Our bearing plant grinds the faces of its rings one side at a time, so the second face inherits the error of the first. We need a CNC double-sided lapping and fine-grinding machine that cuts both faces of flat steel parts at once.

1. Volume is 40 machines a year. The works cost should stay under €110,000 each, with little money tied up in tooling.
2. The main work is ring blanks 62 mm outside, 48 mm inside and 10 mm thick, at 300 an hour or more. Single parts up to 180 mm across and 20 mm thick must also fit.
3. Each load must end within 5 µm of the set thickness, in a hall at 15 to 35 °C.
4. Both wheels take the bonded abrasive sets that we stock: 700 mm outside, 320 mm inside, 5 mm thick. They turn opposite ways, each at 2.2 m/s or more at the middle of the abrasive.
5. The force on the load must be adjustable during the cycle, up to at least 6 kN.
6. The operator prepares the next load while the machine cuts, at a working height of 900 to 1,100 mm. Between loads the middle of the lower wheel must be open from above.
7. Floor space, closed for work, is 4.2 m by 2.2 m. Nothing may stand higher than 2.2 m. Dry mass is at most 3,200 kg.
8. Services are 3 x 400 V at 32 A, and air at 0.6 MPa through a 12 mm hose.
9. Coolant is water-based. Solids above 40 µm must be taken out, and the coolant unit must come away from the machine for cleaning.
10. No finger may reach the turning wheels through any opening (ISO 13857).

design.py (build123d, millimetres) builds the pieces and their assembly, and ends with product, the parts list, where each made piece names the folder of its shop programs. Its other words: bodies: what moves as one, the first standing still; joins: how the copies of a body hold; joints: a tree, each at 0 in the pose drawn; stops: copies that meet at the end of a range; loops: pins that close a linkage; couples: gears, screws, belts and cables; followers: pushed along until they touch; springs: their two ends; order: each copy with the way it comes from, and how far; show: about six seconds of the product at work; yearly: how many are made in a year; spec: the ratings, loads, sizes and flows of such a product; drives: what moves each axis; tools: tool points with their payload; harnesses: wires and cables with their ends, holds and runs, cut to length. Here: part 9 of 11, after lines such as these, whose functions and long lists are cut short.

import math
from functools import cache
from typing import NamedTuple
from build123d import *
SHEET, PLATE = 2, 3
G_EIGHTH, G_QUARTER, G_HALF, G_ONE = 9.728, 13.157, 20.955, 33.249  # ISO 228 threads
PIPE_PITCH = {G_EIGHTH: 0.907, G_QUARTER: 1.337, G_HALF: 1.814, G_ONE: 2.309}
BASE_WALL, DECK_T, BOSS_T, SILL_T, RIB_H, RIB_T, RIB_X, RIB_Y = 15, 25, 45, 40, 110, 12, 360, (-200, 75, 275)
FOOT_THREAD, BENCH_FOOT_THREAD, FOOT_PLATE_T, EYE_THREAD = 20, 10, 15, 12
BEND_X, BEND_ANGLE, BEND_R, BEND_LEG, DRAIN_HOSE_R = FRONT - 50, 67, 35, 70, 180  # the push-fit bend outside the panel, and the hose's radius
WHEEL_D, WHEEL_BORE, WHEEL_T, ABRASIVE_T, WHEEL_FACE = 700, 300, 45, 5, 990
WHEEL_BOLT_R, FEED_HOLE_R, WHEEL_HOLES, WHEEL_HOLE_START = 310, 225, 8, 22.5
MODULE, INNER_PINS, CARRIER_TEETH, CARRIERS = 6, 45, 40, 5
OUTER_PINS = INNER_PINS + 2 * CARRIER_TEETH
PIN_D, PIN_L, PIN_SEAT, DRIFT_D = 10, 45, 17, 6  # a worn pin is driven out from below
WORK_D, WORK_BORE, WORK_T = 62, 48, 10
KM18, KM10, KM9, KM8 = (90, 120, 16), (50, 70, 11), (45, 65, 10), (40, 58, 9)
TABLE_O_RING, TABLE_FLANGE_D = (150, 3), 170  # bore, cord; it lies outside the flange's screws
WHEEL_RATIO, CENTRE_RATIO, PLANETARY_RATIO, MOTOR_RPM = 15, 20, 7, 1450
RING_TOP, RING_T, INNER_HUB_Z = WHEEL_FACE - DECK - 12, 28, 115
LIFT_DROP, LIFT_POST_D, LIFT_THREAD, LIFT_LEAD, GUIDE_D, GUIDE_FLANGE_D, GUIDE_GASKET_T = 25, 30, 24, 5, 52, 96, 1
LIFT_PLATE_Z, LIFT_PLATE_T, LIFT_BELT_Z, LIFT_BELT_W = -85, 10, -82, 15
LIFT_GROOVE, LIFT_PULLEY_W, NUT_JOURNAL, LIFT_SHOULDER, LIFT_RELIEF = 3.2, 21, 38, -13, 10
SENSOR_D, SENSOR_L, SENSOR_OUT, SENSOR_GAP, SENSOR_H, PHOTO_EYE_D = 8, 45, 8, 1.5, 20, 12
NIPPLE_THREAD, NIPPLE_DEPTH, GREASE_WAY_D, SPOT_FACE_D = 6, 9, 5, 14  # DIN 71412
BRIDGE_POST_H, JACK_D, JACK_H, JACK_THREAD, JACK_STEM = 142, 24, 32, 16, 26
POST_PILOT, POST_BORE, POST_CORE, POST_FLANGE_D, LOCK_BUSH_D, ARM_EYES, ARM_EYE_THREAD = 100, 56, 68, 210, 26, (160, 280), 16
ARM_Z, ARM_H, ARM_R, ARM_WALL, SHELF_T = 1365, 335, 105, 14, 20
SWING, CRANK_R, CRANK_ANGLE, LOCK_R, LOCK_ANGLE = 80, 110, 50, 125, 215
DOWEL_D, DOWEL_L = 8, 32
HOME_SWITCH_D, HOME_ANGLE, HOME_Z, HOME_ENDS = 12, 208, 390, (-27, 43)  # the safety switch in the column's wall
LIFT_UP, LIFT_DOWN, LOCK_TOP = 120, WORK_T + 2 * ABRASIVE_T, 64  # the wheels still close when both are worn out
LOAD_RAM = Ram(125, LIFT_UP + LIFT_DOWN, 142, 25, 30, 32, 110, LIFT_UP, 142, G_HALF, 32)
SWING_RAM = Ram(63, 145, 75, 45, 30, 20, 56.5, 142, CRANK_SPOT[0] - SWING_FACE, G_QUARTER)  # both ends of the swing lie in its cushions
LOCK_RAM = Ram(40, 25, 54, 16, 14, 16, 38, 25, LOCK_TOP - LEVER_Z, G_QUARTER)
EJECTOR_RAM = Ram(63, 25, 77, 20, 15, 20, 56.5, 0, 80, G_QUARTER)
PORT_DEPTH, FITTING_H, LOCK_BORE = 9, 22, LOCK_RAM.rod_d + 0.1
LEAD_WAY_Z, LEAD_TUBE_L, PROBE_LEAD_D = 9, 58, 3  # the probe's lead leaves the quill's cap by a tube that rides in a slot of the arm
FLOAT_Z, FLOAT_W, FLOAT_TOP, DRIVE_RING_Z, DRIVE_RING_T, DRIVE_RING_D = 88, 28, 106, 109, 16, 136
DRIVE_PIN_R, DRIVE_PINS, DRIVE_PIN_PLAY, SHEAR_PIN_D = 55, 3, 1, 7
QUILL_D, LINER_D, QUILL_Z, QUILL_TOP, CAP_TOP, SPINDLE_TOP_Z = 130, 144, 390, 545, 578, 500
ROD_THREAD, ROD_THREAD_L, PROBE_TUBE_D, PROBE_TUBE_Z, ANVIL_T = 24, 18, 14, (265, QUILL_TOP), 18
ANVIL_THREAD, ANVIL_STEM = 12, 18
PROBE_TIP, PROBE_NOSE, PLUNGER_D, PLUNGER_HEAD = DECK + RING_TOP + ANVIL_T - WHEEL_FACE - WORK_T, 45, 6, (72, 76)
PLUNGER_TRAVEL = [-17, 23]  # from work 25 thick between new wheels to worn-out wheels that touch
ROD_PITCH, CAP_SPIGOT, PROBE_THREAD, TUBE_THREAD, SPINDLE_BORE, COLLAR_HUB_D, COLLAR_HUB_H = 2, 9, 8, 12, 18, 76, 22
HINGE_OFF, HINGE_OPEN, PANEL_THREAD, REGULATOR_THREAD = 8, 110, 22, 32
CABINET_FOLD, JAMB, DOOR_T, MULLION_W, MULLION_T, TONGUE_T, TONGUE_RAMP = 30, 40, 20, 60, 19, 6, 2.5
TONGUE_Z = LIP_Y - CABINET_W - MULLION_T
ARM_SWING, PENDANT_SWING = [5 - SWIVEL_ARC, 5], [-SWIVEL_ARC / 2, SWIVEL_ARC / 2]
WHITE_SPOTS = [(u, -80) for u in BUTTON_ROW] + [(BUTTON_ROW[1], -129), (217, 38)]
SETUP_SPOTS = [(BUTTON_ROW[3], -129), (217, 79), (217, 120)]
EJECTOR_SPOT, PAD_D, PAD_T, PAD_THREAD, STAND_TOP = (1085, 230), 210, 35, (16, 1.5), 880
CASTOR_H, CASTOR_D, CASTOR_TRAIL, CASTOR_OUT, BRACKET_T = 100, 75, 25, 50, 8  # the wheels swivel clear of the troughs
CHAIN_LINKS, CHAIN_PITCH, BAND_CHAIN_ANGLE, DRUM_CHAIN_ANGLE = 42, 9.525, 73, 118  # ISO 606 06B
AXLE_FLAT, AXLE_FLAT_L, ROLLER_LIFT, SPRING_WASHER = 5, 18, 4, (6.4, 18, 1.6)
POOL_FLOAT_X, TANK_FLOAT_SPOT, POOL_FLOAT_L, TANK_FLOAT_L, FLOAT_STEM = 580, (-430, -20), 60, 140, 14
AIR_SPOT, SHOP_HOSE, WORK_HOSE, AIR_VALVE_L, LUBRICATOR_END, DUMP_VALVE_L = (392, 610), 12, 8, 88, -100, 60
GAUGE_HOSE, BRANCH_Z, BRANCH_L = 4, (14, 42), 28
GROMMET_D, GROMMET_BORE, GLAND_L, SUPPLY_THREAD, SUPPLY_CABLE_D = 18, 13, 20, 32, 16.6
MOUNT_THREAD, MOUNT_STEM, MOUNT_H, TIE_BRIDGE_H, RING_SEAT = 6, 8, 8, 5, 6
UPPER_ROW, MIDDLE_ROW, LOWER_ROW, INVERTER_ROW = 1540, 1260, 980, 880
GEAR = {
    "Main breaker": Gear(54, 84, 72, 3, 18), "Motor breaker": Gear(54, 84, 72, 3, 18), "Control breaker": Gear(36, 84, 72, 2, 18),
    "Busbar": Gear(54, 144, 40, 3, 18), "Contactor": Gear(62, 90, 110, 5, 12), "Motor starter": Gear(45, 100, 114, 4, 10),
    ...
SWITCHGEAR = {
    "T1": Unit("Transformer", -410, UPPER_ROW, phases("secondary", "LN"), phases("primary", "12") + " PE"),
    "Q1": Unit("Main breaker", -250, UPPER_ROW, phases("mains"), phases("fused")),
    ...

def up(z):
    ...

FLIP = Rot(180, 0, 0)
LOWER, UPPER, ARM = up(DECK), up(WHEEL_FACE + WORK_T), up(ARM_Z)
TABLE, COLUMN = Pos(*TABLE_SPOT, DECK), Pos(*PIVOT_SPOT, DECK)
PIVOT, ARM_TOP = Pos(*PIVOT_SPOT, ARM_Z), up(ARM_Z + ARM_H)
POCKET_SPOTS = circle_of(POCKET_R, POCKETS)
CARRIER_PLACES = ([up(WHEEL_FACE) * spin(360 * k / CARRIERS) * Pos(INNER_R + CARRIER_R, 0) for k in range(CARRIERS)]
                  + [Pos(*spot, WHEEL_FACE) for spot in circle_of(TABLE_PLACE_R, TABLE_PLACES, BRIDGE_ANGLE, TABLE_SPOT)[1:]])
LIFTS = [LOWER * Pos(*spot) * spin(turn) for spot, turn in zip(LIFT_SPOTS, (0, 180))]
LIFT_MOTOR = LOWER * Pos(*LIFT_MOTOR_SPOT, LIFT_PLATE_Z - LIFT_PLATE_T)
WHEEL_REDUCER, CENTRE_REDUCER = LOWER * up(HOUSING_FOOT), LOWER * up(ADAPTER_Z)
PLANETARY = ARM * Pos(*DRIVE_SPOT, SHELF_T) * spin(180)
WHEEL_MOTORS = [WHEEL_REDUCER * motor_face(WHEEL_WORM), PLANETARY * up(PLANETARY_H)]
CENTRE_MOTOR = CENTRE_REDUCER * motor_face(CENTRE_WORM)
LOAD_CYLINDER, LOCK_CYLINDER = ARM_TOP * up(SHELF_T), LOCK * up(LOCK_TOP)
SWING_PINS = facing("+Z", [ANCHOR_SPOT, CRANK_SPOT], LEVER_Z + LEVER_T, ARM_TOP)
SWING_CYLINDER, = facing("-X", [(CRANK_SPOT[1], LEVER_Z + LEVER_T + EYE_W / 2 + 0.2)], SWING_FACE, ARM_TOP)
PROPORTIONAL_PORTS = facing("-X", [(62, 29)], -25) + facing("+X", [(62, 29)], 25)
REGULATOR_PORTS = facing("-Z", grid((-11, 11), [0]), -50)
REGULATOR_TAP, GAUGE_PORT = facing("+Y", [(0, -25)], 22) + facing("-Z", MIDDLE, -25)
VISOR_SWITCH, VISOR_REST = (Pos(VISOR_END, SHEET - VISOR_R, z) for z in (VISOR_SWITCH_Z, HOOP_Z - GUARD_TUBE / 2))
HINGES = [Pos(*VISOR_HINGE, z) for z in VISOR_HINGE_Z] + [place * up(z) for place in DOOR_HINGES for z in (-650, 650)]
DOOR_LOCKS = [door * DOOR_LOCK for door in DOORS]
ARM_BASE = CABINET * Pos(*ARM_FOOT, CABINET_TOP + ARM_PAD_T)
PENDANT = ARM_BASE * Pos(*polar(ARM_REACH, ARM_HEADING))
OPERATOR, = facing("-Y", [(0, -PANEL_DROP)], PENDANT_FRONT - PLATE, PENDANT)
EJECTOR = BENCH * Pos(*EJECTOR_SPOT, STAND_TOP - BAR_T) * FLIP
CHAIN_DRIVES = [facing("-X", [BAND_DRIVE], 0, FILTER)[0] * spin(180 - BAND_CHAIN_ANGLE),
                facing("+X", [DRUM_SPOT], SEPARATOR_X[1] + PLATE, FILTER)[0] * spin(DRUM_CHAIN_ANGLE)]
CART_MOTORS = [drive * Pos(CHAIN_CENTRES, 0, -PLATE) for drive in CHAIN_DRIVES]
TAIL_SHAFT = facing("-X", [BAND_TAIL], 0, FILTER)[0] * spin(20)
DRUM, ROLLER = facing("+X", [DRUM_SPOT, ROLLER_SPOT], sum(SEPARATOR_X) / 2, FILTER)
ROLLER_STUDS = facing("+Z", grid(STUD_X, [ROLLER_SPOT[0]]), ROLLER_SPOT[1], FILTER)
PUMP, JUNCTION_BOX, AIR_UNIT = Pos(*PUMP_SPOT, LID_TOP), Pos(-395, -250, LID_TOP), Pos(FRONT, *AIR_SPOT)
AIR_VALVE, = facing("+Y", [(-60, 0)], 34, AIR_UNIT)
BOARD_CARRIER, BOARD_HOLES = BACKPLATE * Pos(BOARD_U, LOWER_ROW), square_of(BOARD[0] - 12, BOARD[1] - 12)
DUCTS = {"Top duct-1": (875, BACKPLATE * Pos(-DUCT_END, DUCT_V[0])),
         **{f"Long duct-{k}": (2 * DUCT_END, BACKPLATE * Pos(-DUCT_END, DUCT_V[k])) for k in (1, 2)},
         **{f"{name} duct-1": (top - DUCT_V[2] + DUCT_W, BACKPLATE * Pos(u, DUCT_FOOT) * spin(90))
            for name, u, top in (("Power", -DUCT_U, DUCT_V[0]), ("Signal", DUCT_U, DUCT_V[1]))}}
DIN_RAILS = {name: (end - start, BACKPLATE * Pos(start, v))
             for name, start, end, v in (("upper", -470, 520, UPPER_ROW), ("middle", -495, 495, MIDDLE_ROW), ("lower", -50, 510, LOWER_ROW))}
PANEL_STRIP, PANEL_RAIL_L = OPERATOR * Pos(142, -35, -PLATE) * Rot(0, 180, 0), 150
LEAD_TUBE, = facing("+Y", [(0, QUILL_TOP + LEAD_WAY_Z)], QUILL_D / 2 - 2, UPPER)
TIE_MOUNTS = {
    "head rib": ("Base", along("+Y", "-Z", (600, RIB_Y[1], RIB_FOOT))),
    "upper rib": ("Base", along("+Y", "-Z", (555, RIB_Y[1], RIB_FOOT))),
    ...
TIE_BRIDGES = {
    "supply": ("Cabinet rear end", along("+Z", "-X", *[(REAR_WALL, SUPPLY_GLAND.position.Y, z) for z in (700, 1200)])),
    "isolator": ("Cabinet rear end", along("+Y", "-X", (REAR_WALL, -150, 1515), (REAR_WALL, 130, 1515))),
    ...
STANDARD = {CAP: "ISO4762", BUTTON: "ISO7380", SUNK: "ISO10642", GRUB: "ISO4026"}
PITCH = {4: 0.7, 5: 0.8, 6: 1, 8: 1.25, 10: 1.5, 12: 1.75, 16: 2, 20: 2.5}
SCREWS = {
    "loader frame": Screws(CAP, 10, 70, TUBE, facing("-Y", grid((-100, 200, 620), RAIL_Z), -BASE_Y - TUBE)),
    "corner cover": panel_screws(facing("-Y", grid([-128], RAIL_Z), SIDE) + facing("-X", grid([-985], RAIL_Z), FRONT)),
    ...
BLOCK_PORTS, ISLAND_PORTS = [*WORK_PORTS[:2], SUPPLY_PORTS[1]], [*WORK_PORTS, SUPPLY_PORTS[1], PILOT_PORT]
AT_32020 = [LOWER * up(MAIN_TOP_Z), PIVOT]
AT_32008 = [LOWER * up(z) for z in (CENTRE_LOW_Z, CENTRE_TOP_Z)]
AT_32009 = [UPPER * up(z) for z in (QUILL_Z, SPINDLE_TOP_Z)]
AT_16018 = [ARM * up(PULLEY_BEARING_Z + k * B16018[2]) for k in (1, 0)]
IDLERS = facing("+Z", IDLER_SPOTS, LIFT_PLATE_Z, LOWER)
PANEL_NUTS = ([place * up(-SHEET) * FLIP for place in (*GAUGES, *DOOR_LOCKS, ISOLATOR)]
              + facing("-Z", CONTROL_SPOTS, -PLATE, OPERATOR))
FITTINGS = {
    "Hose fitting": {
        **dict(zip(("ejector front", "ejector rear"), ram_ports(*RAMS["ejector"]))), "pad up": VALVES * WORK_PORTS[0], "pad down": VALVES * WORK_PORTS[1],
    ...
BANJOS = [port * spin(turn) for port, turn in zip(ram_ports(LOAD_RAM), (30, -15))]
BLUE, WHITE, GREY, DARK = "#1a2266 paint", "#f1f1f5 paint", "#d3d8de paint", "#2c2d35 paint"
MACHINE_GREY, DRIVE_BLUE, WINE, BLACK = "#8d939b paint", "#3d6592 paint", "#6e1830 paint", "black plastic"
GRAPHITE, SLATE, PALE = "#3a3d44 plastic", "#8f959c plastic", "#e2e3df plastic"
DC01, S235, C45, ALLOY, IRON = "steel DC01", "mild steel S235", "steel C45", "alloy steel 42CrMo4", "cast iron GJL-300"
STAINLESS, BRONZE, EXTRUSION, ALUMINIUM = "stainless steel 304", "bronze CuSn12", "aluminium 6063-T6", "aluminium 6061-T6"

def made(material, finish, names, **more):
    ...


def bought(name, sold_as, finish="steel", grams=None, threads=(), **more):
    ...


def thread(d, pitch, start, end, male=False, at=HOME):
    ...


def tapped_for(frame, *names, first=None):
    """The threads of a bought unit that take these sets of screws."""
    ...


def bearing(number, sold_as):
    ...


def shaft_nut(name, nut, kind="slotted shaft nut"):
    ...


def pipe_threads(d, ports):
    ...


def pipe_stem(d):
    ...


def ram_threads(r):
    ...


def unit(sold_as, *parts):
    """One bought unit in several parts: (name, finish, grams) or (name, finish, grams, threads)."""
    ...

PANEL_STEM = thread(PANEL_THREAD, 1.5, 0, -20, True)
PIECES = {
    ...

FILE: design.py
    **made(DC01, WHITE, "Visor, Hood wall", inside=DARK),
    **made(DC01, DARK, "Neck guard"),
    **made(DC01, WHITE, "Cabinet back, Cabinet front end, Cabinet rear end, Cabinet floor, Cabinet roof, Mullion, Cabinet door, Pendant back"),
    **made(DC01, "#dcdbdf paint", "Side cover"),
    **made(S235, "#dcdbdf paint", "Cover strip"),
    **made(DC01, "#b9c6d6 paint", "Pendant body"),
    **made(S235, WHITE, "Arm pad, Roof beam, Swivel flange, Arm spigot, Arm tube, Pendant post, Backplate stud, Bench deck, Bench top, Top apron"),
    **made(S235, "#e9e8ec paint", "Tank trough, Tank end, Bin trough, Bin end, Castor bracket, Filter near side, Filter far side, Filter cover, Filter sill, "
           "Nose bar, Separator near side, Separator far side, Separator trough, Inlet pipe, Sludge chute, Stud lug, "
           "Filter back, Paper lid, Paper cradle"),
    **made(DC01, WHITE, "Chain guard"),
    **made(S235, "#3a3028 paint", "Drip plate"),
    **made("galvanised steel DX51D", "zinc steel", "Backplate"),
    **made(S235, "zinc steel", "Lock tongue, Sensor bracket, Ring index disc, Table index disc, Riser bracket, Valve plate, Tie plate"),
    **made("FR4", "green plastic", "Interface board"),
    **made(ALLOY, "steel", "Main shaft, Upper spindle, Quill, Pivot post, Spline hub, Drive collar"),
    **made(C45, "steel", "Wheel body, Inner pin ring, Outer pin ring, Table shaft, Table spacer, Pulley hub, Drive plate, Quill key, Gauge rail, Beam foot, Rail post, "
           "Setting ring, Drive ring"),
    **made(C45, "blackened steel", "Spindle pulley, Drive pulley, Pulley flange, Lift pulley, Sprocket, Swing lever, Lock bracket, Cylinder plate, "
           "Reducer adapter, Nut plate, Lift motor plate, Lift stop, Table hub, Table cover"),
    **made(C45, "steel", "Lift screw", threads=thread(LIFT_THREAD, LIFT_LEAD, LIFT_PLATE_Z - LIFT_PLATE_T, LIFT_SHOULDER - LIFT_RELIEF, True)),
    **made(BRONZE, "bronze", "Lift nut", threads=thread(LIFT_THREAD, LIFT_LEAD, -5, 4 - BOSS_T - LIFT_PLATE_Z)),
    **made(BRONZE, "bronze", "Quill liner"),
    **made(C45, "steel", "Quill cap", threads=thread(TUBE_THREAD, 1, -CAP_SPIGOT, 2)
           + thread(ROD_THREAD, ROD_PITCH, CAP_TOP - QUILL_TOP, CAP_TOP - QUILL_TOP - ROD_THREAD_L - 3)
           + thread(TUBE_THREAD, 1, 0, -CAP_SPIGOT - 2, at=(UPPER * up(QUILL_TOP)).inverse() * LEAD_TUBE)),
    **made(STAINLESS, "stainless steel", "Lead tube", threads=thread(TUBE_THREAD, 1, -2, -CAP_SPIGOT, True) + thread(PROBE_THREAD, 1, LEAD_TUBE_L, LEAD_TUBE_L - 14)),
    **made(ALLOY, "blackened steel", "Probe tube", threads=thread(TUBE_THREAD, 1, PROBE_TUBE_Z[1] - CAP_SPIGOT + 2, PROBE_TUBE_Z[1], True)
           + thread(PROBE_THREAD, 1, PROBE_TUBE_Z[0], PROBE_TUBE_Z[0] + 14)),
    **made("stainless steel 420", "stainless steel", "Probe anvil", threads=thread(ANVIL_THREAD, 1.75, -3, -ANVIL_STEM, True)),
    **made(ALLOY, "steel", "Centre shaft", threads=thread(ANVIL_THREAD, 1.75, RING_TOP - 1, RING_TOP - ANVIL_STEM - 3)),
    **made(C45, "blackened steel", "Rotary table, Bridge plate, Tension post"),
    **made(S235, DARK, "Bridge post", threads=thread(JACK_THREAD, 2, BRIDGE_POST_H, BRIDGE_POST_H - JACK_STEM - 3)),
    **made(STAINLESS, "stainless steel", "Bridge jack", threads=thread(JACK_THREAD, 2, -4, -JACK_STEM, True)),
    **made("phenolic laminate", "#5d4a52 plastic", "Carrier"),
    **made("acetal (POM)", BLACK, "Hook ring, Visor rest"),
    **made(STAINLESS, "stainless steel", "Coolant ring floor, Coolant ring shield, Coolant ring wall, Coolant ring rim, Coolant ring lip, Feed tube, "
           "Coolant riser, Box spacer, Stop sleeve, "
           "Band drive shaft, Band tail shaft, Band wheel, Paper axle, Drum shaft, Drum shell, Drum disc, Roller axle, Scraper, Tie rod"),
    **made("acetal (POM)", "white plastic", "Band shoe, Band rail"),
    **made("spring steel", "zinc steel", "Roller spring"),
    **made(EXTRUSION, "aluminium", "Bench post, Bench rail, Bench cross rail"),
    **made(ALUMINIUM, WHITE, "Pendant bezel, Handle post, Ejector pad"),
    **made(ALUMINIUM, "#b5425a paint", "Handle bar"),
    **made(ALUMINIUM, WINE, "Gauge block"),
    **made("aluminium 5052-H32", "#263a72 paint", "Operator panel"),
    **made("aluminium 5052-H32", "#55566a paint", "Label plate"),
    **made("foam", "black rubber", "Cover gasket, Pendant seal"),
    **made("rubber NBR", "black rubber", "Guide gasket, Friction washer, Column skirt"),

    **{s.piece: {"bought": f"{STANDARD[s.kind]} M{s.d}x{s.length}"} for s in SCREWS.values() if s.kind in STANDARD},

    **bought("Ring pin", f"hardened dowel pin ISO 8734 {PIN_D}x{PIN_L}"),
    **bought("Lever dowel", f"hardened dowel pin ISO 8734 {DOWEL_D}x{DOWEL_L}"),
    **bought("Nut M12", "ISO4032 M12"),
    **bought("Wide washer", "ISO7093 M6"),
    **bought("Main key", "parallel key DIN 6885 A 20x8x100"),
    **bought("Centre key", "parallel key DIN 6885 A 10x8x45"),
    **bought("Table key", "parallel key DIN 6885 A 8x7x50"),
    **bought("Shoulder screw", "shoulder screw ISO 7379 16x25 M12", "blackened steel", threads=thread(12, 1.75, 0, -18, True)),
    **bought("Workpiece", "bearing ring blank 62x48x10", material="bearing steel 100Cr6", prop=True),
    **bearing(32020, "tapered roller bearing 32020 X"),
    **bearing(32018, "tapered roller bearing 32018 X"),
    **bearing(32009, "tapered roller bearing 32009 X"),
    **bearing(32008, "tapered roller bearing 32008 X"),
    **bearing(16018, "sealed deep groove ball bearing 16018-2RS, greased for life"),
    **bearing(6208, "BEARING 6208"),
    **unit("sealed maintenance-free spherical plain bearing GE 50 UK-2RS", ("Float bearing inner", "steel", 300), ("Float bearing outer", "steel", 260)),
    **shaft_nut("KM18", KM18), **shaft_nut("KM10", KM10, "nylon-insert lock nut"), **shaft_nut("KM9", KM9), **shaft_nut("KM8", KM8, "nylon-insert lock nut"),
    **{f"Tab washer {size}": {"bought": f"tab washer DIN 5406 {size}", "finish": "steel"} for size in ("MB18", "MB9")},
    **bought("Foot nut", "ISO4035 M20"),
    **bought("Hub key", "parallel key DIN 6885 A 10x8x25"),
    **bought("Table seal", "shaft seal 50x65x8", "black rubber", material="rubber NBR"),
    **bought("Lock bush", "hardened bush DIN 179 16.1x26x20"),
    **bought("Eye bolt", "eye bolt DIN 580 M16", "zinc steel", threads=thread(ARM_EYE_THREAD, 2, 0, -27, True)),
    **bought("Grease nipple", "grease nipple DIN 71412 A M6", "zinc steel", threads=thread(NIPPLE_THREAD, 1, 0, -5.5, True)),
    **bought("Table O ring", "ORING {}x{}".format(*TABLE_O_RING), "black rubber", material="rubber NBR"),
    **bought("Sealing screw M8x30", "stainless socket cap screw M8x30 with captive bonded sealing washer", "stainless steel", threads=thread(8, PITCH[8], 0, -30, True)),
    **bought("Fork sensor", "fork light barrier 24 V, gap 10, beam 0.8, 3 kHz, IP67, with foot and M8 socket", BLACK, 35),
    **bought("Proximity switch", "inductive proximity switch M8 24 V, with lock nut", "stainless steel", 15, thread(SENSOR_D, 1, 0, SENSOR_OUT - SENSOR_L + 8, True)),
    **bought("Carrier sensor", "diffuse photoelectric sensor M12 24 V", "stainless steel", 20, thread(PHOTO_EYE_D, 1, 0, -22, True)),
    **bought("Home switch", "inductive safety switch M12 24 V, two channels, with plug and lock nut", "stainless steel", 45, thread(HOME_SWITCH_D, 1, 0, HOME_ENDS[0], True)),
    **bought("Reed switch", "cylinder reed switch 24 V, screw mounted", BLACK, 5),
    **bought("Flow switch", "angle flow switch G1/2 24 V, 10 to 60 L/min, with 25 hose tail", "brass", 520, thread(G_HALF, 1.814, 0, 16)),
    **bought("Blanking plug", "blanking plug G1/4", "brass", threads=pipe_stem(G_QUARTER)),
    **bought("Proportional valve", "proportional pressure valve G1/4 24 V 3 W, 0 to 0.9 MPa", "#cfd3d8 plastic", 400, pipe_threads(G_QUARTER, PROPORTIONAL_PORTS)),
    **{name: bought(name, f"push-in fitting {size} for {hose} hose", "brass", threads=pipe_stem(port))[name] for name, size, port, hose in (
        ("Hose fitting", "G1/4", G_QUARTER, WORK_HOSE),
        ("Gauge fitting", "G1/8", G_EIGHTH, GAUGE_HOSE), ("Inlet fitting", "G1/2", G_HALF, SHOP_HOSE))},
    **bought("Holding valve", "twin banjo pilot check valve G1/2 with meter-out flow controls, for 8 hoses", "brass", 420,
             [stem for banjo in BANJOS for stem in thread(G_HALF, PIPE_PITCH[G_HALF], 0, 2 - PORT_DEPTH, True, banjo)]),
    **unit("sealed swivel elbow DN20, 25 tube to 25 hose", ("Coolant swivel body", "stainless steel", 450), ("Coolant swivel head", "stainless steel", 400)),
    **bought("Base hose", "braided coolant hose 25x33, 830 long", "#3d4030 plastic", material="rubber NBR"),
    **bought("Head hose", "braided coolant hose 25x33, 710 long", "#3d4030 plastic", material="rubber NBR"),
    **bought("Main seal", "shaft seal 170x200x15", "black rubber", material="rubber NBR"),
    **bought("Centre seal", "shaft seal 40x55x8", "black rubber", material="rubber NBR"),
    **bought("Lift wiper", "wiper ring 30x40x5", "black rubber", material="rubber NBR"),
    **bought("Spindle bellows", "rubber bellows 148/166 with clamp bands, 50 to 200 long", "black rubber", material="rubber NBR"),
    **bought("Abrasive layer", "vitrified CBN tile set 700/320x5", "#6f6a58 paint", 3900),
    **bought("Levelling foot", "machine levelling foot 100 M20", "#77756a paint", 1500, thread(FOOT_THREAD, 2.5, 44, 105, True)),
    **bought("Bench foot", "levelling foot 70 M10", "zinc steel", 220, thread(BENCH_FOOT_THREAD, 1.5, 37, 100, True)),
    **unit("three-phase motor IEC 132S B5 400 V 5.5 kW 1450 rpm", ("Wheel motor case", DRIVE_BLUE, 33000), ("Wheel motor shaft", "steel", 14000)),
    **unit("three-phase motor IEC 100L B5 400 V 2.2 kW 1450 rpm", ("Centre motor case", DRIVE_BLUE, 17000), ("Centre motor shaft", "steel", 7000)),
    **unit("hollow-shaft worm reducer size 155, 15:1",
           ("Wheel reducer case", MACHINE_GREY, 58000, tapped_for(WHEEL_REDUCER, "wheel reducer", "adapter", "lower motor")),
           ("Wheel reducer output", "bronze", 19000), ("Wheel reducer input", "steel", 7000)),
    **unit("hollow-shaft worm reducer size 100, 20:1", ("Centre reducer case", MACHINE_GREY, 17000, tapped_for(CENTRE_REDUCER, "centre reducer", "centre motor", "ring switch")),
           ("Centre reducer output", "bronze", 7000), ("Centre reducer input", "steel", 2600)),
    **unit("planetary reducer size 142, 7:1, with slotted flange", ("Planetary case", MACHINE_GREY, 17000, tapped_for(PLANETARY, "upper motor")),
           ("Planetary output", "steel", 4000, tapped_for(PLANETARY, "drive pulley")), ("Planetary input", "steel", 1000)),
    **unit("geared motor 230 V 90 W 48 rpm", ("Lift motor", DARK, 4600, tapped_for(LIFT_MOTOR, "lift motor")), ("Lift motor shaft", "steel", 300)),
    **unit("geared motor 230 V 25 W with speed control, 2 to 8 rpm", ("Cart motor", "#4a3c28 paint", 2100, tapped_for(CART_MOTORS[0], "cart motors", first=4)),
           ("Cart motor shaft", "steel", 150)),
    **unit("double-worm geared motor 400 V 120 W 5 rpm", ("Table gearmotor", DRIVE_BLUE, 8500, tapped_for(TABLE, "table switch")), ("Table gearmotor hub", "bronze", 900)),
    **unit("air cylinder 125x140 with end lock and magnet piston",
           ("Load cylinder", "aluminium", 6500, tapped_for(LOAD_CYLINDER, "load cylinder") + ram_threads(LOAD_RAM)),
           ("Load rod", "chrome", 2300, thread(ROD_THREAD, 2, -LOAD_RAM.reach, -LOAD_RAM.reach - ROD_THREAD_L, True))),
    **unit("hydro-pneumatic cylinder 63x145 with oil speed check, cushions at both ends, eye mount, rod eye and magnet piston",
           ("Swing cylinder", "aluminium", 3400, ram_threads(SWING_RAM)), ("Swing rod", "chrome", 1100)),
    **unit("pin cylinder 40x25 with magnet piston",
           ("Lock cylinder", "aluminium", 330, tapped_for(LOCK_CYLINDER, "lock cylinder") + ram_threads(LOCK_RAM)), ("Lock pin", "chrome", 140)),
    **unit("air cylinder 63x25 with magnet piston",
           ("Ejector cylinder", DARK, 800, tapped_for(EJECTOR, "ejector") + ram_threads(EJECTOR_RAM)),
           ("Ejector rod", "chrome", 480, thread(*PAD_THREAD, -EJECTOR_RAM.reach, -EJECTOR_RAM.reach - ROD_THREAD_L, True))),
    **unit("flanged belt idler 40x21 on M12 stud", ("Idler stud", "steel", 130, thread(12, 1.75, -BOSS_T - LIFT_PLATE_Z, 18 - BOSS_T - LIFT_PLATE_Z, True)),
           ("Idler roller", "steel", 170)),
    **bought("Lift belt", "toothed belt HTD 2000-5M-15", "black rubber", material="rubber CR"),
    **bought("Spindle belt", "high-power toothed belt HTD 1260-14M-40, aramid cord", "black rubber", material="rubber CR"),
    **bought("Chain", f"roller chain 06B-1, {CHAIN_LINKS} links", "blackened steel"),
    **bought("Mesh band", "wire mesh conveyor belt 606 wide with side chains", "#a89580 paint", 4200),
    **bought("Paper roll", "filter paper roll 600 wide, 30 micron", "white plastic", 2500),
    **bought("Paper web", "filter paper roll 600 wide, 30 micron", "#a89580 paint", 20, material="paper", flexible=True),
    **bought("Junction box", "terminal box 160x100x70 IP65 with six glands and ten terminals", "#cfd3d8 plastic", 380, tapped_for(JUNCTION_BOX, "junction lid")),
    **bought("Junction lid", "lid with seal for terminal box 160x100", "#cfd3d8 plastic", 70),
    **bought("Drain boss", "weld-on drain boss G1/2 with its plug", "#e9e8ec paint", material=S235),
    **bought("Pool float switch", "float switch G1/8, 60 long, 24 V", "stainless steel", 40, thread(G_EIGHTH, PIPE_PITCH[G_EIGHTH], 0, FLOAT_STEM, True)),
    **bought("Tank float switch", "float switch G1/8, 140 long, 24 V", "stainless steel", 55, thread(G_EIGHTH, PIPE_PITCH[G_EIGHTH], 0, FLOAT_STEM, True)),
    **bought("Flange bush", "two-bolt flange plain bearing 20", BLACK, 40, material="acetal (POM)"),
    **bought("Squeeze roller", "rubber squeeze roller 64 with bushes", "#1f8a78 plastic", 1500),
    **bought("Magnet stack", "ferrite ring magnet stack with pole discs", "blackened steel", 6000),
    **bought("Coolant pump", "immersion pump 400 V 250 W 50 L/min", MACHINE_GREY, 9000),
    **bought("Drain hose", "oil-proof suction hose 50x60", "#2b6478 plastic", material="rubber NBR"),
    **bought("Drain bend", f"push-fit pipe bend DN50, {BEND_ANGLE} degrees, with NBR lip seal", GRAPHITE, 60, material="PP"),
    **bought("Feed hose", "braided coolant hose 25x33", "#3d4030 plastic", material="rubber NBR"),
    **bought("Drain clip", "worm-drive hose clip 50-70", "stainless steel"),
    **bought("Feed clip", "worm-drive hose clip 25-40", "stainless steel"),
    **bought("Feed elbow", "bulkhead hose elbow G1 for 25 hose", "blackened steel", 480, thread(G_ONE, 2.309, 0, -BASE_WALL, True)),
    **bought("Coolant nozzle", "three pipe nipples G1/2 with two elbows", "stainless steel", threads=thread(G_HALF, 1.814, 78, 120, True)),
    **unit("air service unit G1/2: filter, regulator, gauge, lubricator, soft-start and dump valve 24 V 2 W",
           ("Filter regulator", WINE, 900, thread(G_HALF, 1.814, 0, -16, at=AIR_UNIT.inverse() * AIR_VALVE)),
           ("Dump valve", "#24263a plastic", 1070)),
    **bought("Air valve", "sliding shut-off valve G1/2", BLACK, 260, thread(G_HALF, 1.814, 0, -14, True) + thread(G_HALF, 1.814, AIR_VALVE_L, AIR_VALVE_L - 16)),
    **bought("Valve block", "5/2 solenoid valve 24 V 1.5 W on a sub-base", "#1b1a33 plastic", 850, pipe_threads(G_QUARTER, BLOCK_PORTS)),
    **bought("Valve island", "manifold of one 5/3 closed-centre and three 5/2 solenoid valves 24 V 1.5 W, with pressure switch set at 0.45 MPa",
             "#1b1a33 plastic", 1450, pipe_threads(G_QUARTER, ISLAND_PORTS)),
    **bought("Recessed pull", "snap-in recessed pull 100x30, grey", "#cfd3e4 plastic", material="ABS"),
    **bought("Oval plug", "oval blanking plug 50x24", BLACK, material="PA6"),
    **bought("Panel strip", "panel wedge strip for slot 8, 465 long", "black rubber", material="rubber NBR"),
    **bought("Round vent", "snap-in round vent 110", BLACK, material="ABS"),
    **unit("digital contact probe 24 V with sprung plunger, stroke 40, step 0.1 um, error 2 um, built-in temperature sensor, IO-Link, IP67",
           ("Thickness probe", "stainless steel", 170, thread(PROBE_THREAD, 1, PROBE_TUBE_Z[0], PROBE_TUBE_Z[0] + 10, True)), ("Probe plunger", "stainless steel", 18)),
    **unit("pressure gauge 63, 0 to 1 MPa", ("Pressure gauge", "#34364a plastic", 110, PANEL_STEM + pipe_threads(G_EIGHTH, [GAUGE_PORT])),
           ("Gauge dial", "#c3c8d6 plastic", 10)),
    **bought("Regulator", "panel air regulator G1/4", "#a9a7ab plastic", 280, thread(REGULATOR_THREAD, 1.5, -SHEET, 10, True)
             + pipe_threads(G_QUARTER, REGULATOR_PORTS) + pipe_threads(G_EIGHTH, [REGULATOR_TAP])),
    **bought("Regulator nut", "panel nut M32x1.5", "zinc steel", threads=thread(REGULATOR_THREAD, 1.5, 0, 7)),
    **bought("Panel nut", "panel nut M22x1.5", "zinc steel", threads=thread(PANEL_THREAD, 1.5, 0, 6)),
    **made("PC", "#26221f clear", "Visor pane"),
    **bought("Visor switch", "safety interlock switch with electromagnetic guard lock 24 V 6 W", "#c0281e plastic", 220, tapped_for(VISOR_SWITCH, "visor switch")),
    **bought("Visor magnet", "coded holding magnet for interlock switch", "#c0281e plastic", 70, tapped_for(VISOR_SWITCH, "visor magnet")),
    **bought("Hinge fixed leaf", "weld-on butt hinge 60 with stop", WHITE, material=S235),
    **bought("Hinge moving leaf", "weld-on butt hinge 60 with stop", WHITE, material=S235),
    **bought("Arm elbow", "butt-weld elbow 90 degrees 76.1x3, short radius", WHITE, material=S235),
    **unit("quarter-turn cam lock for a double-bit key", ("Door lock", "chrome", 70, PANEL_STEM),
           ("Door lock knob", BLACK, 50, thread(5, 0.8, TONGUE_Z - TONGUE_T + 0.2, TONGUE_Z + 10))),
    **bought("Inverter", "frequency inverter 400 V 5.5 kW with DC braking and safe torque off", GRAPHITE, 3900),
    **bought("Transformer", "control transformer 400/230 V 800 VA", "blackened steel", 11000),
    **bought("Main breaker", "circuit breaker 3-pole C32", PALE, 350, material="PA6"),
    **bought("Motor breaker", "circuit breaker 3-pole C16", PALE, 350, material="PA6"),
    **bought("Control breaker", "circuit breaker 2-pole K3", PALE, 240, material="PA6"),
    **bought("Busbar", "push-in comb busbar 3-pole 63 A, 15 pins, with feeder clamps", PALE, 230),
    **bought("Contactor", "contactor 3-pole 40 A with mirror contact, coil 24 V 5 W", GRAPHITE, 600, material="PA6"),
    **bought("Motor starter", "electronic motor starter 400 V, overload 0.2 to 2.4 A, input 24 V", SLATE, 260, material="PA6"),
    **bought("Motor relay", "relay 230 V 6 A in its socket, coil 24 V", SLATE, 70, material="PA6"),
    **bought("Safety relay", "configurable two-channel safety relay 24 V with monitored reset, 8k2 input and timed outputs", "#e8c020 plastic", 380, material="PA6"),
    **bought("Power supply", "rail power supply 230 V to 24 V 5 A", "aluminium", 620, material="PA6"),
    **bought("Controller", "PLC 24 V 8 W, 30 inputs, 16 outputs, 0 to 10 V out, IO-Link master, two Ethernet ports", GRAPHITE, 600, material="PA6"),
    **{name: bought(name, f"strip of {GEAR[name].poles} rail terminals {mm2} mm2 with bridges and end clamps", finish, 12 * GEAR[name].poles, material="PA6")[name]
       for name, mm2, finish in (("Power terminals", 16, SLATE), ("Supply terminals", 2.5, "#3d6592 plastic"),
                                 ("Earth terminals", 10, "#8fb432 plastic"), ("Cable terminals", 1.5, SLATE))},
    **bought("Board carrier", "rail carrier for a 160x100 board", "#3f7a4a plastic", 110, tapped_for(BOARD_CARRIER, "board"), material="PA6"),
    **{f"{name} DIN rail": {"bought": f"top-hat rail IEC 60715 35x7.5, {DIN_RAILS[key][0]} long", "finish": "zinc steel", "material": DC01}
       for name, key in (("Long", "upper"), ("Lower", "lower"))},
    **bought("Pendant DIN rail", f"aluminium top-hat rail IEC 60715 35x7.5, {PANEL_RAIL_L} long", "aluminium", material="aluminium 5052-H32"),
    **{copy[:-2]: {"bought": f"slotted wiring duct 60x80 with lid, {length:.0f} long", "finish": SLATE, "material": "PVC"} for copy, (length, _) in DUCTS.items()},
    **bought("Isolator block", "snap-on contact block 3-pole 400 V 40 A with earth terminal", GRAPHITE, 190, material="PA6"),
    **bought("Supply gland", "cable gland M32x1.5", PALE, 30, thread(SUPPLY_THREAD, 1.5, 0, -10, True), material="PA6"),
    **bought("Probe gland", "cable gland M8x1", "brass", threads=thread(PROBE_THREAD, 1, 0, -10, True)),
    **bought("Entry frame", "split cable entry frame with nine clamping grommets", BLACK, 160, material="PA6"),
    **bought("Sensor box", "passive sensor distributor 24 V, ten M12 sockets to one M23 plug", "#e8c020 plastic", 290),
    **bought("Cart socket", "heavy-duty bulkhead socket size 10B, 500 V 16 A", MACHINE_GREY, 190),
    **bought("Cable grommet", "open grommet 18/13 for sheet of 2 to 3 mm", "black rubber", material="rubber NBR"),
    **bought("Tie mount", "cable tie mount with M6 stud", BLACK, threads=thread(MOUNT_THREAD, 1, 0, -MOUNT_STEM, True), material="PA6"),
    **bought("Tie bridge", "weld-on cable tie bridge 44x12", WHITE, material=DC01),
    **bought("Earth stud", "weld-on earth stud M6 with foot, collar and nut", "zinc steel", material=S235),
    **bought("Door seal", "self-adhesive EPDM foam sealing strip", "black rubber", material="foam"),
    **bought("Safety bumper", "self-adhesive pressure-sensitive safety bumper ISO 13856-3, 24 V, with 8k2 end resistor and lead", "black rubber", 1500),
    **bought("Filter fan", "filter fan 204, 230 V 20 W", "#cfd3d8 plastic", 800, material="ABS"),
    **bought("Isolator", "padlockable rotary handle 22 for a main isolator", "#c0281e plastic", 220, PANEL_STEM),
    **unit("touch screen 10 inch 24 V 12 W", ("Touch screen", "#3b5686 plastic", 1000, tapped_for(OPERATOR, "touch screen")), ("Screen glass", "#e6eef5 plastic", 150)),
    **bought("White button", "push button 22 white 24 V", "white plastic", 45, PANEL_STEM),
    **bought("Red button", "push button 22 red 24 V", "#c9607e plastic", 45, PANEL_STEM),
    **bought("Emergency stop", "emergency stop button 22, two break contacts", "#b01e38 plastic", 80, PANEL_STEM),
    **bought("Mode selector", "selector switch 22 24 V", "#aab3cc plastic", 70, PANEL_STEM),
    **bought("Dial gauge", "dial gauge 58, 0.001 mm, with extension tip", "chrome", 190),
    **unit("swivel castor 75 with M12 stem", ("Castor fork", "zinc steel", 330, thread(12, 1.75, CASTOR_H, CASTOR_H + 20, True)), ("Castor wheel", "#d9d5c4 plastic", 110)),
}


def some(piece, first, last=None):
    """Copies 1 to first of a piece, or first to last."""
    return [f"{piece}-{k}" for k in (range(first, last + 1) if last else range(1, first + 1))]


def listed(names):
    """Copies from "Quill, Lift nut-2, Lift guide x2"; a name alone is its first copy."""
    copies = []
    for name in names.split(", "):
        piece, _, count = name.rpartition(" x")
        copies += some(piece, int(count)) if count.isdigit() else [name if name.rpartition("-")[2].isdigit() else name + "-1"]
    return copies


def screws(*names):
    """The copies of these sets of screws."""
    counts, copies = {}, {}
    for name, s in SCREWS.items():
        before = counts.get(s.piece, 0)
        counts[s.piece] = before + len(s.places)
        copies[name] = some(s.piece, before + 1, counts[s.piece])
    return [copy for name in names for copy in copies[name]]


def tie_copies(host=None, name=None):
    """The tie mounts and bridges on a piece, or those of that name."""
    return [f"{piece}-{k}" for piece, table in (("Tie mount", TIE_MOUNTS), ("Tie bridge", TIE_BRIDGES))
            for k, (key, on) in enumerate([(key, on) for key, (on, places) in table.items() for _ in places], 1) if key == name or on == host]


def fittings(names):
    return [f"{piece}-{list(ports).index(name) + 1}" for name in names.split(", ") for piece, ports in FITTINGS.items() if name in ports]


def gear_copy(tag):
    piece = SWITCHGEAR[tag].piece
    return f"{piece}-{[key for key, unit in SWITCHGEAR.items() if unit.piece == piece].index(tag) + 1}"


def on_rail(v):
    return [gear_copy(tag) for tag, unit in SWITCHGEAR.items() if unit.v == v and unit.piece not in ("Transformer", "Busbar")]


def workpieces(carrier):
    return some("Workpiece", (carrier - 1) * len(POCKET_SPOTS) + 1, carrier * len(POCKET_SPOTS))


RUNNING, WAITING = range(1, CARRIERS + 1), range(CARRIERS + 1, len(CARRIER_PLACES) + 1)
WAITING_LOAD = [copy for k in WAITING for copy in (f"Carrier-{k}", *workpieces(k))]
INNER_PIN_COPIES, OUTER_PIN_COPIES = some("Ring pin", INNER_PINS), some("Ring pin", INNER_PINS + 1, INNER_PINS + OUTER_PINS)
DRIVE_PIN_COPIES = some("Ring pin", INNER_PINS + OUTER_PINS + 1, INNER_PINS + OUTER_PINS + DRIVE_PINS)
CONTROLS = listed(f"White button x{len(WHITE_SPOTS + SETUP_SPOTS)}, Red button, Emergency stop, Mode selector")
CONTROL_NUTS = some("Panel nut", 8, len(PANEL_NUTS))

BODIES = {
    "frame": ["Base-1"],
    "lower wheel": listed("Main shaft, Bearing 32020 inner, Bearing 32018 inner, Bearing 32008 outer x2, Setting ring, Tab washer MB18, Shaft nut KM18, Main key, "
                          "Wheel reducer output, Lower flange, Centre seal, Wheel body, Abrasive layer") + screws("lower flange", "lower wheel"),
    "lower rotor": listed("Wheel motor shaft, Wheel reducer input"),
    "inner ring": listed("Centre shaft, Bearing 32008 inner x2, Centre key x2, Centre reducer output, Inner pin ring, Probe anvil, Ring index disc, Grease nipple-3")
    + INNER_PIN_COPIES + screws("ring index"),
    "centre rotor": listed("Centre motor shaft, Centre reducer input"),
    "orbit": [f"Hook ring-{k}" for k in RUNNING],
    **{f"carrier {k}": [f"Carrier-{k}", *workpieces(k)] for k in RUNNING},
    "outer ring": listed("Outer pin ring, Ring fence x2, Lift screw x2, Lift stop x2") + OUTER_PIN_COPIES + screws("outer ring", "ring fence", "lift stops"),
    **{f"lift nut {k}": [f"Lift nut-{k}"] for k in (1, 2)},
    **{f"idler {k}": [f"Idler roller-{k}"] for k in (1, 2)},
    "lift pulley": listed("Lift motor shaft, Lift pulley") + screws("lift pulley"),
    "table": listed("Table shaft, Bearing 6208 inner x2, Table spacer, Shaft nut KM8, Table key, Table gearmotor hub, Hub key, Table hub, "
                    "Rotary table, Table index disc") + screws("table", "table centre", "table index") + WAITING_LOAD,
    "head": listed("Head arm, Bearing 32020 outer-2, Bearing 32018 outer-2, Shoulder screw, Lock bracket, Lock cylinder, Quill liner, Quill key, "
                   "Cylinder plate, Load cylinder, Pulley hub, Bearing 16018 inner x2, Shaft nut KM18-3, Planetary case, Wheel motor case-2, Coolant nozzle, "
                   "Cover bar x2, Head near cover, Head far cover, Head cowl, Head roof, Oval plug x2, Gauge box, Box spacer x4, Pressure gauge x4, "
                   "Gauge dial x4, Regulator x4, Regulator nut x4, Label plate x4, Panel nut x4, Hood wall, Hood lid, Hood hanger x3, Visor switch, "
                   "Hinge fixed leaf x2, Spindle belt, Tab washer MB18-3, Nut M12-9, Eye bolt x2, Grease nipple-6, Grease nipple-7, Coolant swivel head, Head hose, "
                   "Feed clip-5, Feed clip-6, Flow switch, Valve plate, Valve island-1, Proportional valve, "
                   "Reed switch x2, Reed switch-5, Reed switch-6, Gauge fitting x8, Blanking plug x2, Tie plate, Sensor box, "
                   "Cable grommet-5, Neck guard x2, Head hatch, Tension post, Nut M12-10, Holding valve, "
                   "Hood sill, Hinge jib, Visor rest, Lever dowel-4, Lever dowel-5") + screws("jib", "visor rest")
    + some("Hose fitting", 5, 21) + some("Hose fitting", 25, 27) + tie_copies("Head arm") + tie_copies("Hood lid")
    + screws("lock bracket", "lock cylinder", "swing stop", "pulley hub", "planetary", "upper motor", "quill key", "load cylinder", "cylinder plate",
             "cover bars", "near cover", "far cover", "gauge box", "hood", "visor switch", "valve plate", "valve island", "proportional valve",
             "load switches", "lock switches", "tie plate", "sensor box", "hatch", "belt tension"),
    "swing barrel": listed("Swing cylinder, Hose fitting-23, Hose fitting-24, Reed switch-3, Reed switch-4") + screws("swing switches"),
    "swing rod": ["Swing rod-1"],
    "lock pin": ["Lock pin-1"],
    "quill": listed("Quill, Quill cap, Load rod, Bearing 32009 outer x2, Probe tube, Thickness probe, Lead tube, Probe gland") + screws("quill cap"),
    "probe": ["Probe plunger-1"],
    "spindle": listed("Upper spindle, Bearing 32009 inner x2, Tab washer MB9 x2, Shaft nut KM9 x2, Drive collar, Shear pin x3, Drive ring, Float bearing inner")
    + screws("drive collar"),
    "upper wheel": listed(f"Upper flange, Float bearing outer, Drive plate, Wheel body-2, Abrasive layer-2, Coolant ring floor, Coolant ring shield, "
                          f"Coolant ring wall, Coolant ring rim, Coolant ring lip, Feed tube x{WHEEL_HOLES}")
    + DRIVE_PIN_COPIES + screws("drive plate", "upper wheel", "coolant ring"),
    "spindle pulley": listed("Spindle pulley, Bearing 16018 outer x2, Spline hub, Spindle bellows") + screws("spline hub"),
    "drive pulley": listed("Planetary output, Drive pulley, Pulley flange") + screws("drive pulley"),
    "upper rotor": listed("Wheel motor shaft-2, Planetary input"),
    "visor": listed("Visor, Visor lid, Visor sill, Visor hoop, Visor stile, Visor pane, Visor magnet, Hinge moving leaf x2") + screws("visor magnet"),
    **{f"door {k}": [f"Cabinet door-{k}", f"Door lock-{k}", f"Panel nut-{4 + k}", f"Earth stud-{2 + k}", *some("Hinge moving leaf", 2 * k + 1, 2 * k + 2)]
       for k in (1, 2)},
    **{f"door lock {k}": [f"Door lock knob-{k}", f"Lock tongue-{k}", screws("lock tongues")[k - 1]] for k in (1, 2)},
    "pendant arm": listed("Arm tube, Arm elbow x2, Arm spigot x2, Friction washer x2, Shaft nut KM10 x2"),
    "pendant": listed("Pendant body, Swivel flange-2, Arm pad-2, Pendant post x4, Pendant seal x2, Pendant bezel, Pendant back, Operator panel, "
                      "Touch screen, Screen glass, Handle post x2, Handle bar, Pendant DIN rail, Cable terminals-4")
    + CONTROLS + CONTROL_NUTS + tie_copies("Pendant back")
    + screws("pendant swivel", "bezel", "pendant back", "operator panel", "touch screen", "handle") + screws("swivel stops")[1:],
    "ejector": listed("Ejector rod, Ejector pad"),
    "band": listed("Band drive shaft, Band wheel x2, Sprocket-1") + screws("sprockets")[:1],
    "band motor": listed("Cart motor shaft-1, Sprocket-2") + screws("sprockets")[1:2],
    "band tail": listed("Band tail shaft, Band wheel-3, Band wheel-4"),
    "drum": listed("Drum shaft, Drum shell, Drum disc x2, Magnet stack, Sprocket-3") + screws("sprockets")[2:3],
    "drum motor": listed("Cart motor shaft-2, Sprocket-4") + screws("sprockets")[3:],
    "roller lift": listed("Roller axle, Stop sleeve x2"),
    "squeeze roller": ["Squeeze roller-1"],
}


def join(how, host, names):
    return [[copy, listed(host)[0], how] for copy in (listed(names) if isinstance(names, str) else names)]


def pairs(how, host, piece, count):
    return [[f"{piece}-{k}", f"{host}-{k}", how] for k in range(1, count + 1)]


JOINS = [
    # Loader frame and tray, MIG welded
    *join("weld", "Frame post-1", "Long rail x2, End rail x2"),
    *join("weld", "Frame post-2", "Long rail-3, Long rail-4, End rail x2"),
    *join("weld", "Frame post-3", "Long rail x2, End rail-3, End rail-4"),
    *join("weld", "Frame post-4", "Long rail-3, Long rail-4, End rail-3, End rail-4"),
    *join("weld", "Table plate", "Long rail-2, Long rail-4"),
    *join("weld", "Long rail-1", "Foot plate x2"),
    *join("weld", "Tray floor", "Tray front wall, Tray rear wall, Loader rim, Tray collar x2, Drain elbow, Splash wall, Cable screen, Sensor post, "
          "Reflector post, Bridge post x5"),
    *join("weld", "Tray front wall", "Tray rear wall, Loader rim"),
    *join("weld", "Tray rear wall", "Loader rim"),
    *join("weld", "Sensor post", "Post cap"),
    *join("snap", "Side panel", "Recessed pull x2"),
    *join("snap", "Louvre panel", "Recessed pull-3, Recessed pull-4"),
    *join("snap", "Front panel", "Recessed pull-5"),
    *join("snap", "Cable screen", "Cable grommet-9"),
    # Lower unit and table
    *join("press", "Spindle housing", "Bearing 32020 outer, Bearing 32018 outer, Main seal"),
    *join("press", "Main shaft", "Bearing 32020 inner, Bearing 32018 inner, Bearing 32008 outer x2, Main key"),
    *join("press", "Centre shaft", "Bearing 32008 inner x2, Centre key x2"),
    *join("press", "Lower flange", "Centre seal"),
    *join("press", "Inner pin ring", INNER_PIN_COPIES),
    *join("press", "Outer pin ring", OUTER_PIN_COPIES),
    *pairs("glue", "Wheel body", "Abrasive layer", 2),
    *pairs("press", "Lift guide", "Lift wiper", 2),
    *join("press", "Table housing", "Bearing 6208 outer x2"),
    *join("press", "Table shaft", "Bearing 6208 inner x2, Table key, Hub key"),
    *join("press", "Table cover", "Table seal"),
    *join("rests", "Rotary table", WAITING_LOAD),
    # Head
    *join("press", "Column", "Column skirt"),
    *join("press", "Pivot post", "Bearing 32020 inner-2, Bearing 32018 inner-2"),
    *join("press", "Head arm", "Bearing 32020 outer-2, Bearing 32018 outer-2, Quill liner, Tension post"),
    *join("press", "Pulley hub", "Bearing 16018 inner x2"),
    *join("press", "Spindle pulley", "Bearing 16018 outer x2"),
    *join("press", "Quill", "Bearing 32009 outer x2"),
    *join("press", "Upper spindle", "Bearing 32009 inner x2, Float bearing inner"),
    *join("press", "Drive collar", "Shear pin x3"),
    *join("press", "Drive ring", "Shear pin x3"),
    *join("press", "Head arm", "Lever dowel-4, Lever dowel-5"),
    *join("press", "Lock bracket", "Lever dowel-4, Lever dowel-5"),
    *join("press", "Swing lever", "Lock bush, Lever dowel x3"),
    *join("press", "Pivot post", "Lever dowel x3"),
    *join("press", "Drive plate", "Float bearing outer"),
    *join("press", "Drive plate", DRIVE_PIN_COPIES),
    *join("crimp", "Coolant swivel body", "Coolant riser"),  # cutting ring
    *join("press", "Base hose", "Feed elbow, Coolant riser"),
    *join("clamp", "Base hose", "Feed clip-3, Feed clip-4"),
    *join("press", "Head hose", "Coolant swivel head, Flow switch"),
    *join("clamp", "Head hose", "Feed clip-5, Feed clip-6"),
    *join("weld", "Coolant ring floor", f"Coolant ring shield, Coolant ring wall, Coolant ring rim, Feed tube x{WHEEL_HOLES}"),
    *join("weld", "Coolant ring rim", "Coolant ring lip"),
    *join("clamp", "Spindle bellows", "Spline hub"),
    *join("weld", "Head roof", "Head near cover, Head far cover, Head cowl"),
    *join("weld", "Head near cover", "Head far cover"),
    *join("snap", "Head near cover", "Oval plug-1"),
    *join("snap", "Head far cover", "Oval plug-2"),
    *join("glue", "Gauge box", "Label plate x4"),
    *join("weld", "Hood wall", "Hood lid, Hood sill, Hinge jib, Hinge fixed leaf x2"),
    *join("weld", "Hinge jib", "Hood sill, Hood lid"),
    *join("weld", "Hood lid", "Neck guard x2"),
    *join("weld", "Neck guard-1", "Neck guard-2"),
    *join("weld", "Visor", "Visor lid, Visor sill, Visor hoop, Visor stile, Hinge moving leaf x2"),
    *join("weld", "Visor hoop", "Visor lid, Visor stile"),
    *join("weld", "Visor sill", "Visor stile"),
    *join("glue", "Visor", "Visor pane"),
    # Cabinet and pendant
    *join("weld", "Cabinet floor", "Cabinet back, Cabinet front end, Cabinet rear end, Earth stud x2, Foot plate-3, Foot plate-4, Foot plate-5, Foot plate-6"),
    *join("weld", "Cabinet roof", "Cabinet back, Cabinet front end, Cabinet rear end, Arm pad"),
    *join("weld", "Roof beam", "Cabinet roof, Cabinet back"),
    *join("weld", "Cabinet back", "Cabinet front end, Cabinet rear end, Backplate stud x4, Earth stud-5"),
    *join("weld", "Cabinet front end", "Hinge fixed leaf-3, Hinge fixed leaf-4"),
    *join("weld", "Cabinet rear end", "Hinge fixed leaf-5, Hinge fixed leaf-6"),
    *join("weld", "Cabinet door-1", "Hinge moving leaf-3, Hinge moving leaf-4, Earth stud-3"),
    *join("weld", "Cabinet door-2", "Hinge moving leaf-5, Hinge moving leaf-6, Earth stud-4"),
    *join("weld", "Side cover", "Cover strip x2"),
    *join("snap", "Cabinet rear end", "Filter fan x2"),
    *join("weld", "Arm tube", "Arm elbow x2"),
    *pairs("weld", "Arm elbow", "Arm spigot", 2),
    *join("weld", "Pendant body", "Arm pad-2, Pendant post x4"),
    *join("press", "Handle bar", "Handle post x2"),
    *join("glue", "Door seal", "Cabinet front end, Cabinet rear end, Cabinet floor, Cabinet roof, Mullion"),
    *join("glue", "Cabinet front end", "Safety bumper"),
    # Switchgear, and what holds the cables
    *join("snap", "Long DIN rail-1", on_rail(UPPER_ROW)),
    *join("snap", "Long DIN rail-2", on_rail(MIDDLE_ROW)),
    *join("snap", "Lower DIN rail", on_rail(LOWER_ROW) + ["Board carrier-1"]),
    *join("press", "Busbar", "Motor breaker x5"),
    *join("snap", "Isolator", "Isolator block"),
    *join("weld", "Operator panel", "Pendant DIN rail"),
    *join("glue", "Pendant body", "Pendant seal x2"),
    *join("snap", "Pendant DIN rail", "Cable terminals-4"),
    *[weld for name, (host, _) in TIE_BRIDGES.items() for weld in join("weld", host, tie_copies(name=name))],
    *join("snap", "Front panel", "Cable grommet x2, Cable grommet-6"),
    *join("snap", "Rear panel", "Cable grommet-3, Cable grommet-4"),
    *join("snap", "Hood lid", "Cable grommet-5"),
    *join("snap", "Filter far side", "Cable grommet-7, Cable grommet-8"),
    # Bench
    *join("weld", "Bench top", "Top bearer x2, Top edge x2, Top end edge, Top apron"),
    *join("weld", "Top bearer-1", "Bench leg-1, Bench leg-3, Bench leg-5"),
    *join("weld", "Top bearer-2", "Bench leg-2, Bench leg-4, Bench leg-6"),
    *join("weld", "Leg brace-1", "Bench leg-1, Bench leg-3"),
    *join("weld", "Leg brace-2", "Bench leg-2, Bench leg-4"),
    *pairs("snap", "Bench post", "Panel strip", 4),  # their barbs catch behind the slots' lips
    *pairs("snap", "Bench front panel", "Round vent", 2),
    *join("rests", "Bench top", "Beam foot x2"),
    # Coolant cart
    *join("weld", "Tank trough", "Tank end x2, Castor bracket x4, Drain boss"),
    *join("weld", "Bin trough", some("Bin end", 2) + some("Castor bracket", 5, 8)),
    *join("weld", "Filter near side", "Filter cover, Filter back, Filter sill x4, Nose bar, Drip plate, Paper cradle-1"),
    *join("weld", "Filter far side", "Filter cover, Filter back, Filter sill x4, Nose bar, Drip plate, Paper cradle-2"),
    *join("snap", "Paper lid", "Recessed pull-6"),
    *[["Paper lid-1", side, "rests"] for side in listed("Filter near side, Filter far side")],
    *[["Paper axle-1", cradle, "rests"] for cradle in some("Paper cradle", 2)],
    *join("weld", "Band drive shaft", "Band wheel x2"),
    *join("weld", "Band tail shaft", "Band wheel-3, Band wheel-4"),
    *join("weld", "Separator near side", "Separator trough, Sludge chute, Stud lug-1"),
    *join("weld", "Separator far side", "Separator trough, Sludge chute, Stud lug-2, Inlet pipe"),
    *join("weld", "Drum shaft", "Drum disc x2"),
    *join("weld", "Drum shell", "Drum disc x2"),
    *join("glue", "Drum shell", "Magnet stack"),
    *join("clamp", "Drain hose", "Drain clip x2"),
    *join("press", "Drain hose", "Drain bend, Inlet pipe"),
    *join("press", "Drain bend", "Drain elbow"),
    *join("clamp", "Feed hose", "Feed clip x2"),
    *join("press", "Feed hose", "Feed elbow, Coolant pump"),
]


def joint(name, kind, on, place, span=None, moves=None, **more):
    """A joint on the z axis of a place; it moves the body of its own name unless another is named."""
    return {"name": name, "type": kind, "on": on, "moves": moves or name, "at": list(place.position), "axis": list(place.z_axis.direction),
            **({"range": span} if span else {}), **more}

JOINTS = [
    joint("lower wheel", "hinge", "frame", AT_32020[0]),
    joint("lower rotor", "hinge", "frame", WHEEL_MOTORS[0]),
    joint("inner ring", "hinge", "frame", AT_32008[0]),
    joint("centre rotor", "hinge", "frame", CENTRE_MOTOR),
    joint("orbit", "hinge", "frame", up(WHEEL_FACE)),
    *[joint(f"carrier {k}", "hinge", "orbit", CARRIER_PLACES[k - 1]) for k in RUNNING],
    joint("outer ring", "slide", "frame", LIFTS[0], [-LIFT_DROP, 0]),
    *[joint(f"lift nut {k}", "hinge", "frame", LIFTS[k - 1] * up(LIFT_PLATE_Z)) for k in (1, 2)],
    *[joint(f"idler {k}", "hinge", "frame", IDLERS[k - 1]) for k in (1, 2)],
    joint("lift pulley", "hinge", "frame", LIFT_MOTOR),
    joint("table", "hinge", "frame", TABLE),
    joint("swing", "hinge", "frame", PIVOT * FLIP, [0, SWING], "head", after={"quill": LIFT_UP, "lock pin": LOCK_RAM.stroke}),
    joint("swing barrel", "hinge", "head", SWING_PINS[0], [-5, 5]),
    joint("swing rod", "slide", "swing barrel", SWING_CYLINDER, [SWING_RAM.out - SWING_RAM.stroke, SWING_RAM.out]),
    joint("lock pin", "slide", "head", LOCK_CYLINDER, [0, LOCK_RAM.stroke]),
    joint("quill", "slide", "head", ARM * up(ARM_H / 2), [-WORK_T, LIFT_UP]),  # new wheels meet there; the rest of the stroke is for their wear
    joint("probe", "slide", "quill", UPPER * up(PROBE_NOSE), PLUNGER_TRAVEL),
    joint("spindle", "hinge", "quill", AT_32009[0]),
    joint("float", "ball", "spindle", UPPER * up(FLOAT_Z), {"tilt": [-0.5, 0.5], "lean": [-0.5, 0.5], "turn": [-0.2, 0.2]}, "upper wheel",
          holds_by="load", after={"quill": LIFT_UP}),
    joint("spindle pulley", "hinge", "head", AT_16018[0]),
    joint("drive pulley", "hinge", "head", PLANETARY),
    joint("upper rotor", "hinge", "head", WHEEL_MOTORS[1]),
    joint("visor", "hinge", "head", HINGES[0] * FLIP, [0, HINGE_OPEN], holds_by="hand"),
    *[joint(f"door {k}", "hinge", "frame", HINGES[2 * k] * FLIP, [0, HINGE_OPEN], holds_by="hand", after={f"door lock {k}": 90}) for k in (1, 2)],
    *[joint(f"door lock {k}", "hinge", f"door {k}", DOOR_LOCKS[k - 1], [0, 90], holds_by=[f"Door lock-{k}", f"Door lock knob-{k}"]) for k in (1, 2)],
    joint("pendant arm", "hinge", "frame", ARM_BASE, ARM_SWING, holds_by=["Friction washer-1", "Swivel flange-1"]),
    joint("pendant", "hinge", "pendant arm", PENDANT, PENDANT_SWING, holds_by=["Friction washer-2", "Swivel flange-2"]),
    joint("ejector", "slide", "frame", EJECTOR * FLIP, [0, EJECTOR_RAM.stroke]),
    joint("band", "hinge", "frame", CHAIN_DRIVES[0]),
    joint("band motor", "hinge", "frame", CART_MOTORS[0]),
    joint("band tail", "hinge", "frame", TAIL_SHAFT),
    joint("drum", "hinge", "frame", CHAIN_DRIVES[1]),
    joint("drum motor", "hinge", "frame", CART_MOTORS[1]),
    joint("roller lift", "slide", "frame", ROLLER_STUDS[0], [0, ROLLER_LIFT]),
    joint("squeeze roller", "hinge", "roller lift", ROLLER),
]


def couple(follows, drive, between, **how):
    return {"follows": follows, "drive": drive, "between": listed(between), **how}


ORBIT_RATIO = INNER_PINS / (INNER_PINS + OUTER_PINS)
COUPLES = [
    couple("lower rotor", "lower wheel", "Wheel reducer input, Wheel reducer output", ratio=WHEEL_RATIO, unit=True),
    couple("centre rotor", "inner ring", "Centre reducer input, Centre reducer output", ratio=CENTRE_RATIO, unit=True),
    couple("orbit", "inner ring", "Carrier, Ring pin", ratio=ORBIT_RATIO),
    *[couple(f"carrier {k}", "inner ring", f"Carrier-{k}, Ring pin-{(k - 1) * INNER_PINS // CARRIERS + 1}", ratio=-ORBIT_RATIO * OUTER_PINS / CARRIER_TEETH)
      for k in RUNNING],
    *[couple(f"lift nut {k}", "outer ring", f"Lift nut-{k}, Lift screw-{k}", ratio=-360 / LIFT_LEAD) for k in (1, 2)],
    couple("lift pulley", "lift nut 1", "Lift pulley, Lift nut", belt="Lift belt-1"),
    *[couple(f"idler {k}", "lift nut 1", f"Idler roller-{k}, Lift nut", belt="Lift belt-1") for k in (1, 2)],
    couple("spindle pulley", "spindle", "Spline hub, Upper spindle", ratio=1),
    couple("drive pulley", "spindle pulley", "Drive pulley, Spindle pulley", belt="Spindle belt-1"),
    couple("upper rotor", "drive pulley", "Planetary input, Planetary output", ratio=PLANETARY_RATIO, unit=True),
    couple("band motor", "band", "Sprocket-2, Sprocket-1", belt="Chain-1"),
    couple("band tail", "band", "Band wheel-3, Band wheel-1", belt="Mesh band-1"),
    couple("drum motor", "drum", "Sprocket-4, Sprocket-3", belt="Chain-2"),
    couple("squeeze roller", "drum", "Squeeze roller, Drum shell", friction=True),
]


def drive(name, by, rated, peak, speed, brake=False):
    return {"joint": name, "by": listed(by), "rated": rated, "peak": peak, "speed": speed, "brake": brake}


RPM = 6  # degrees a second
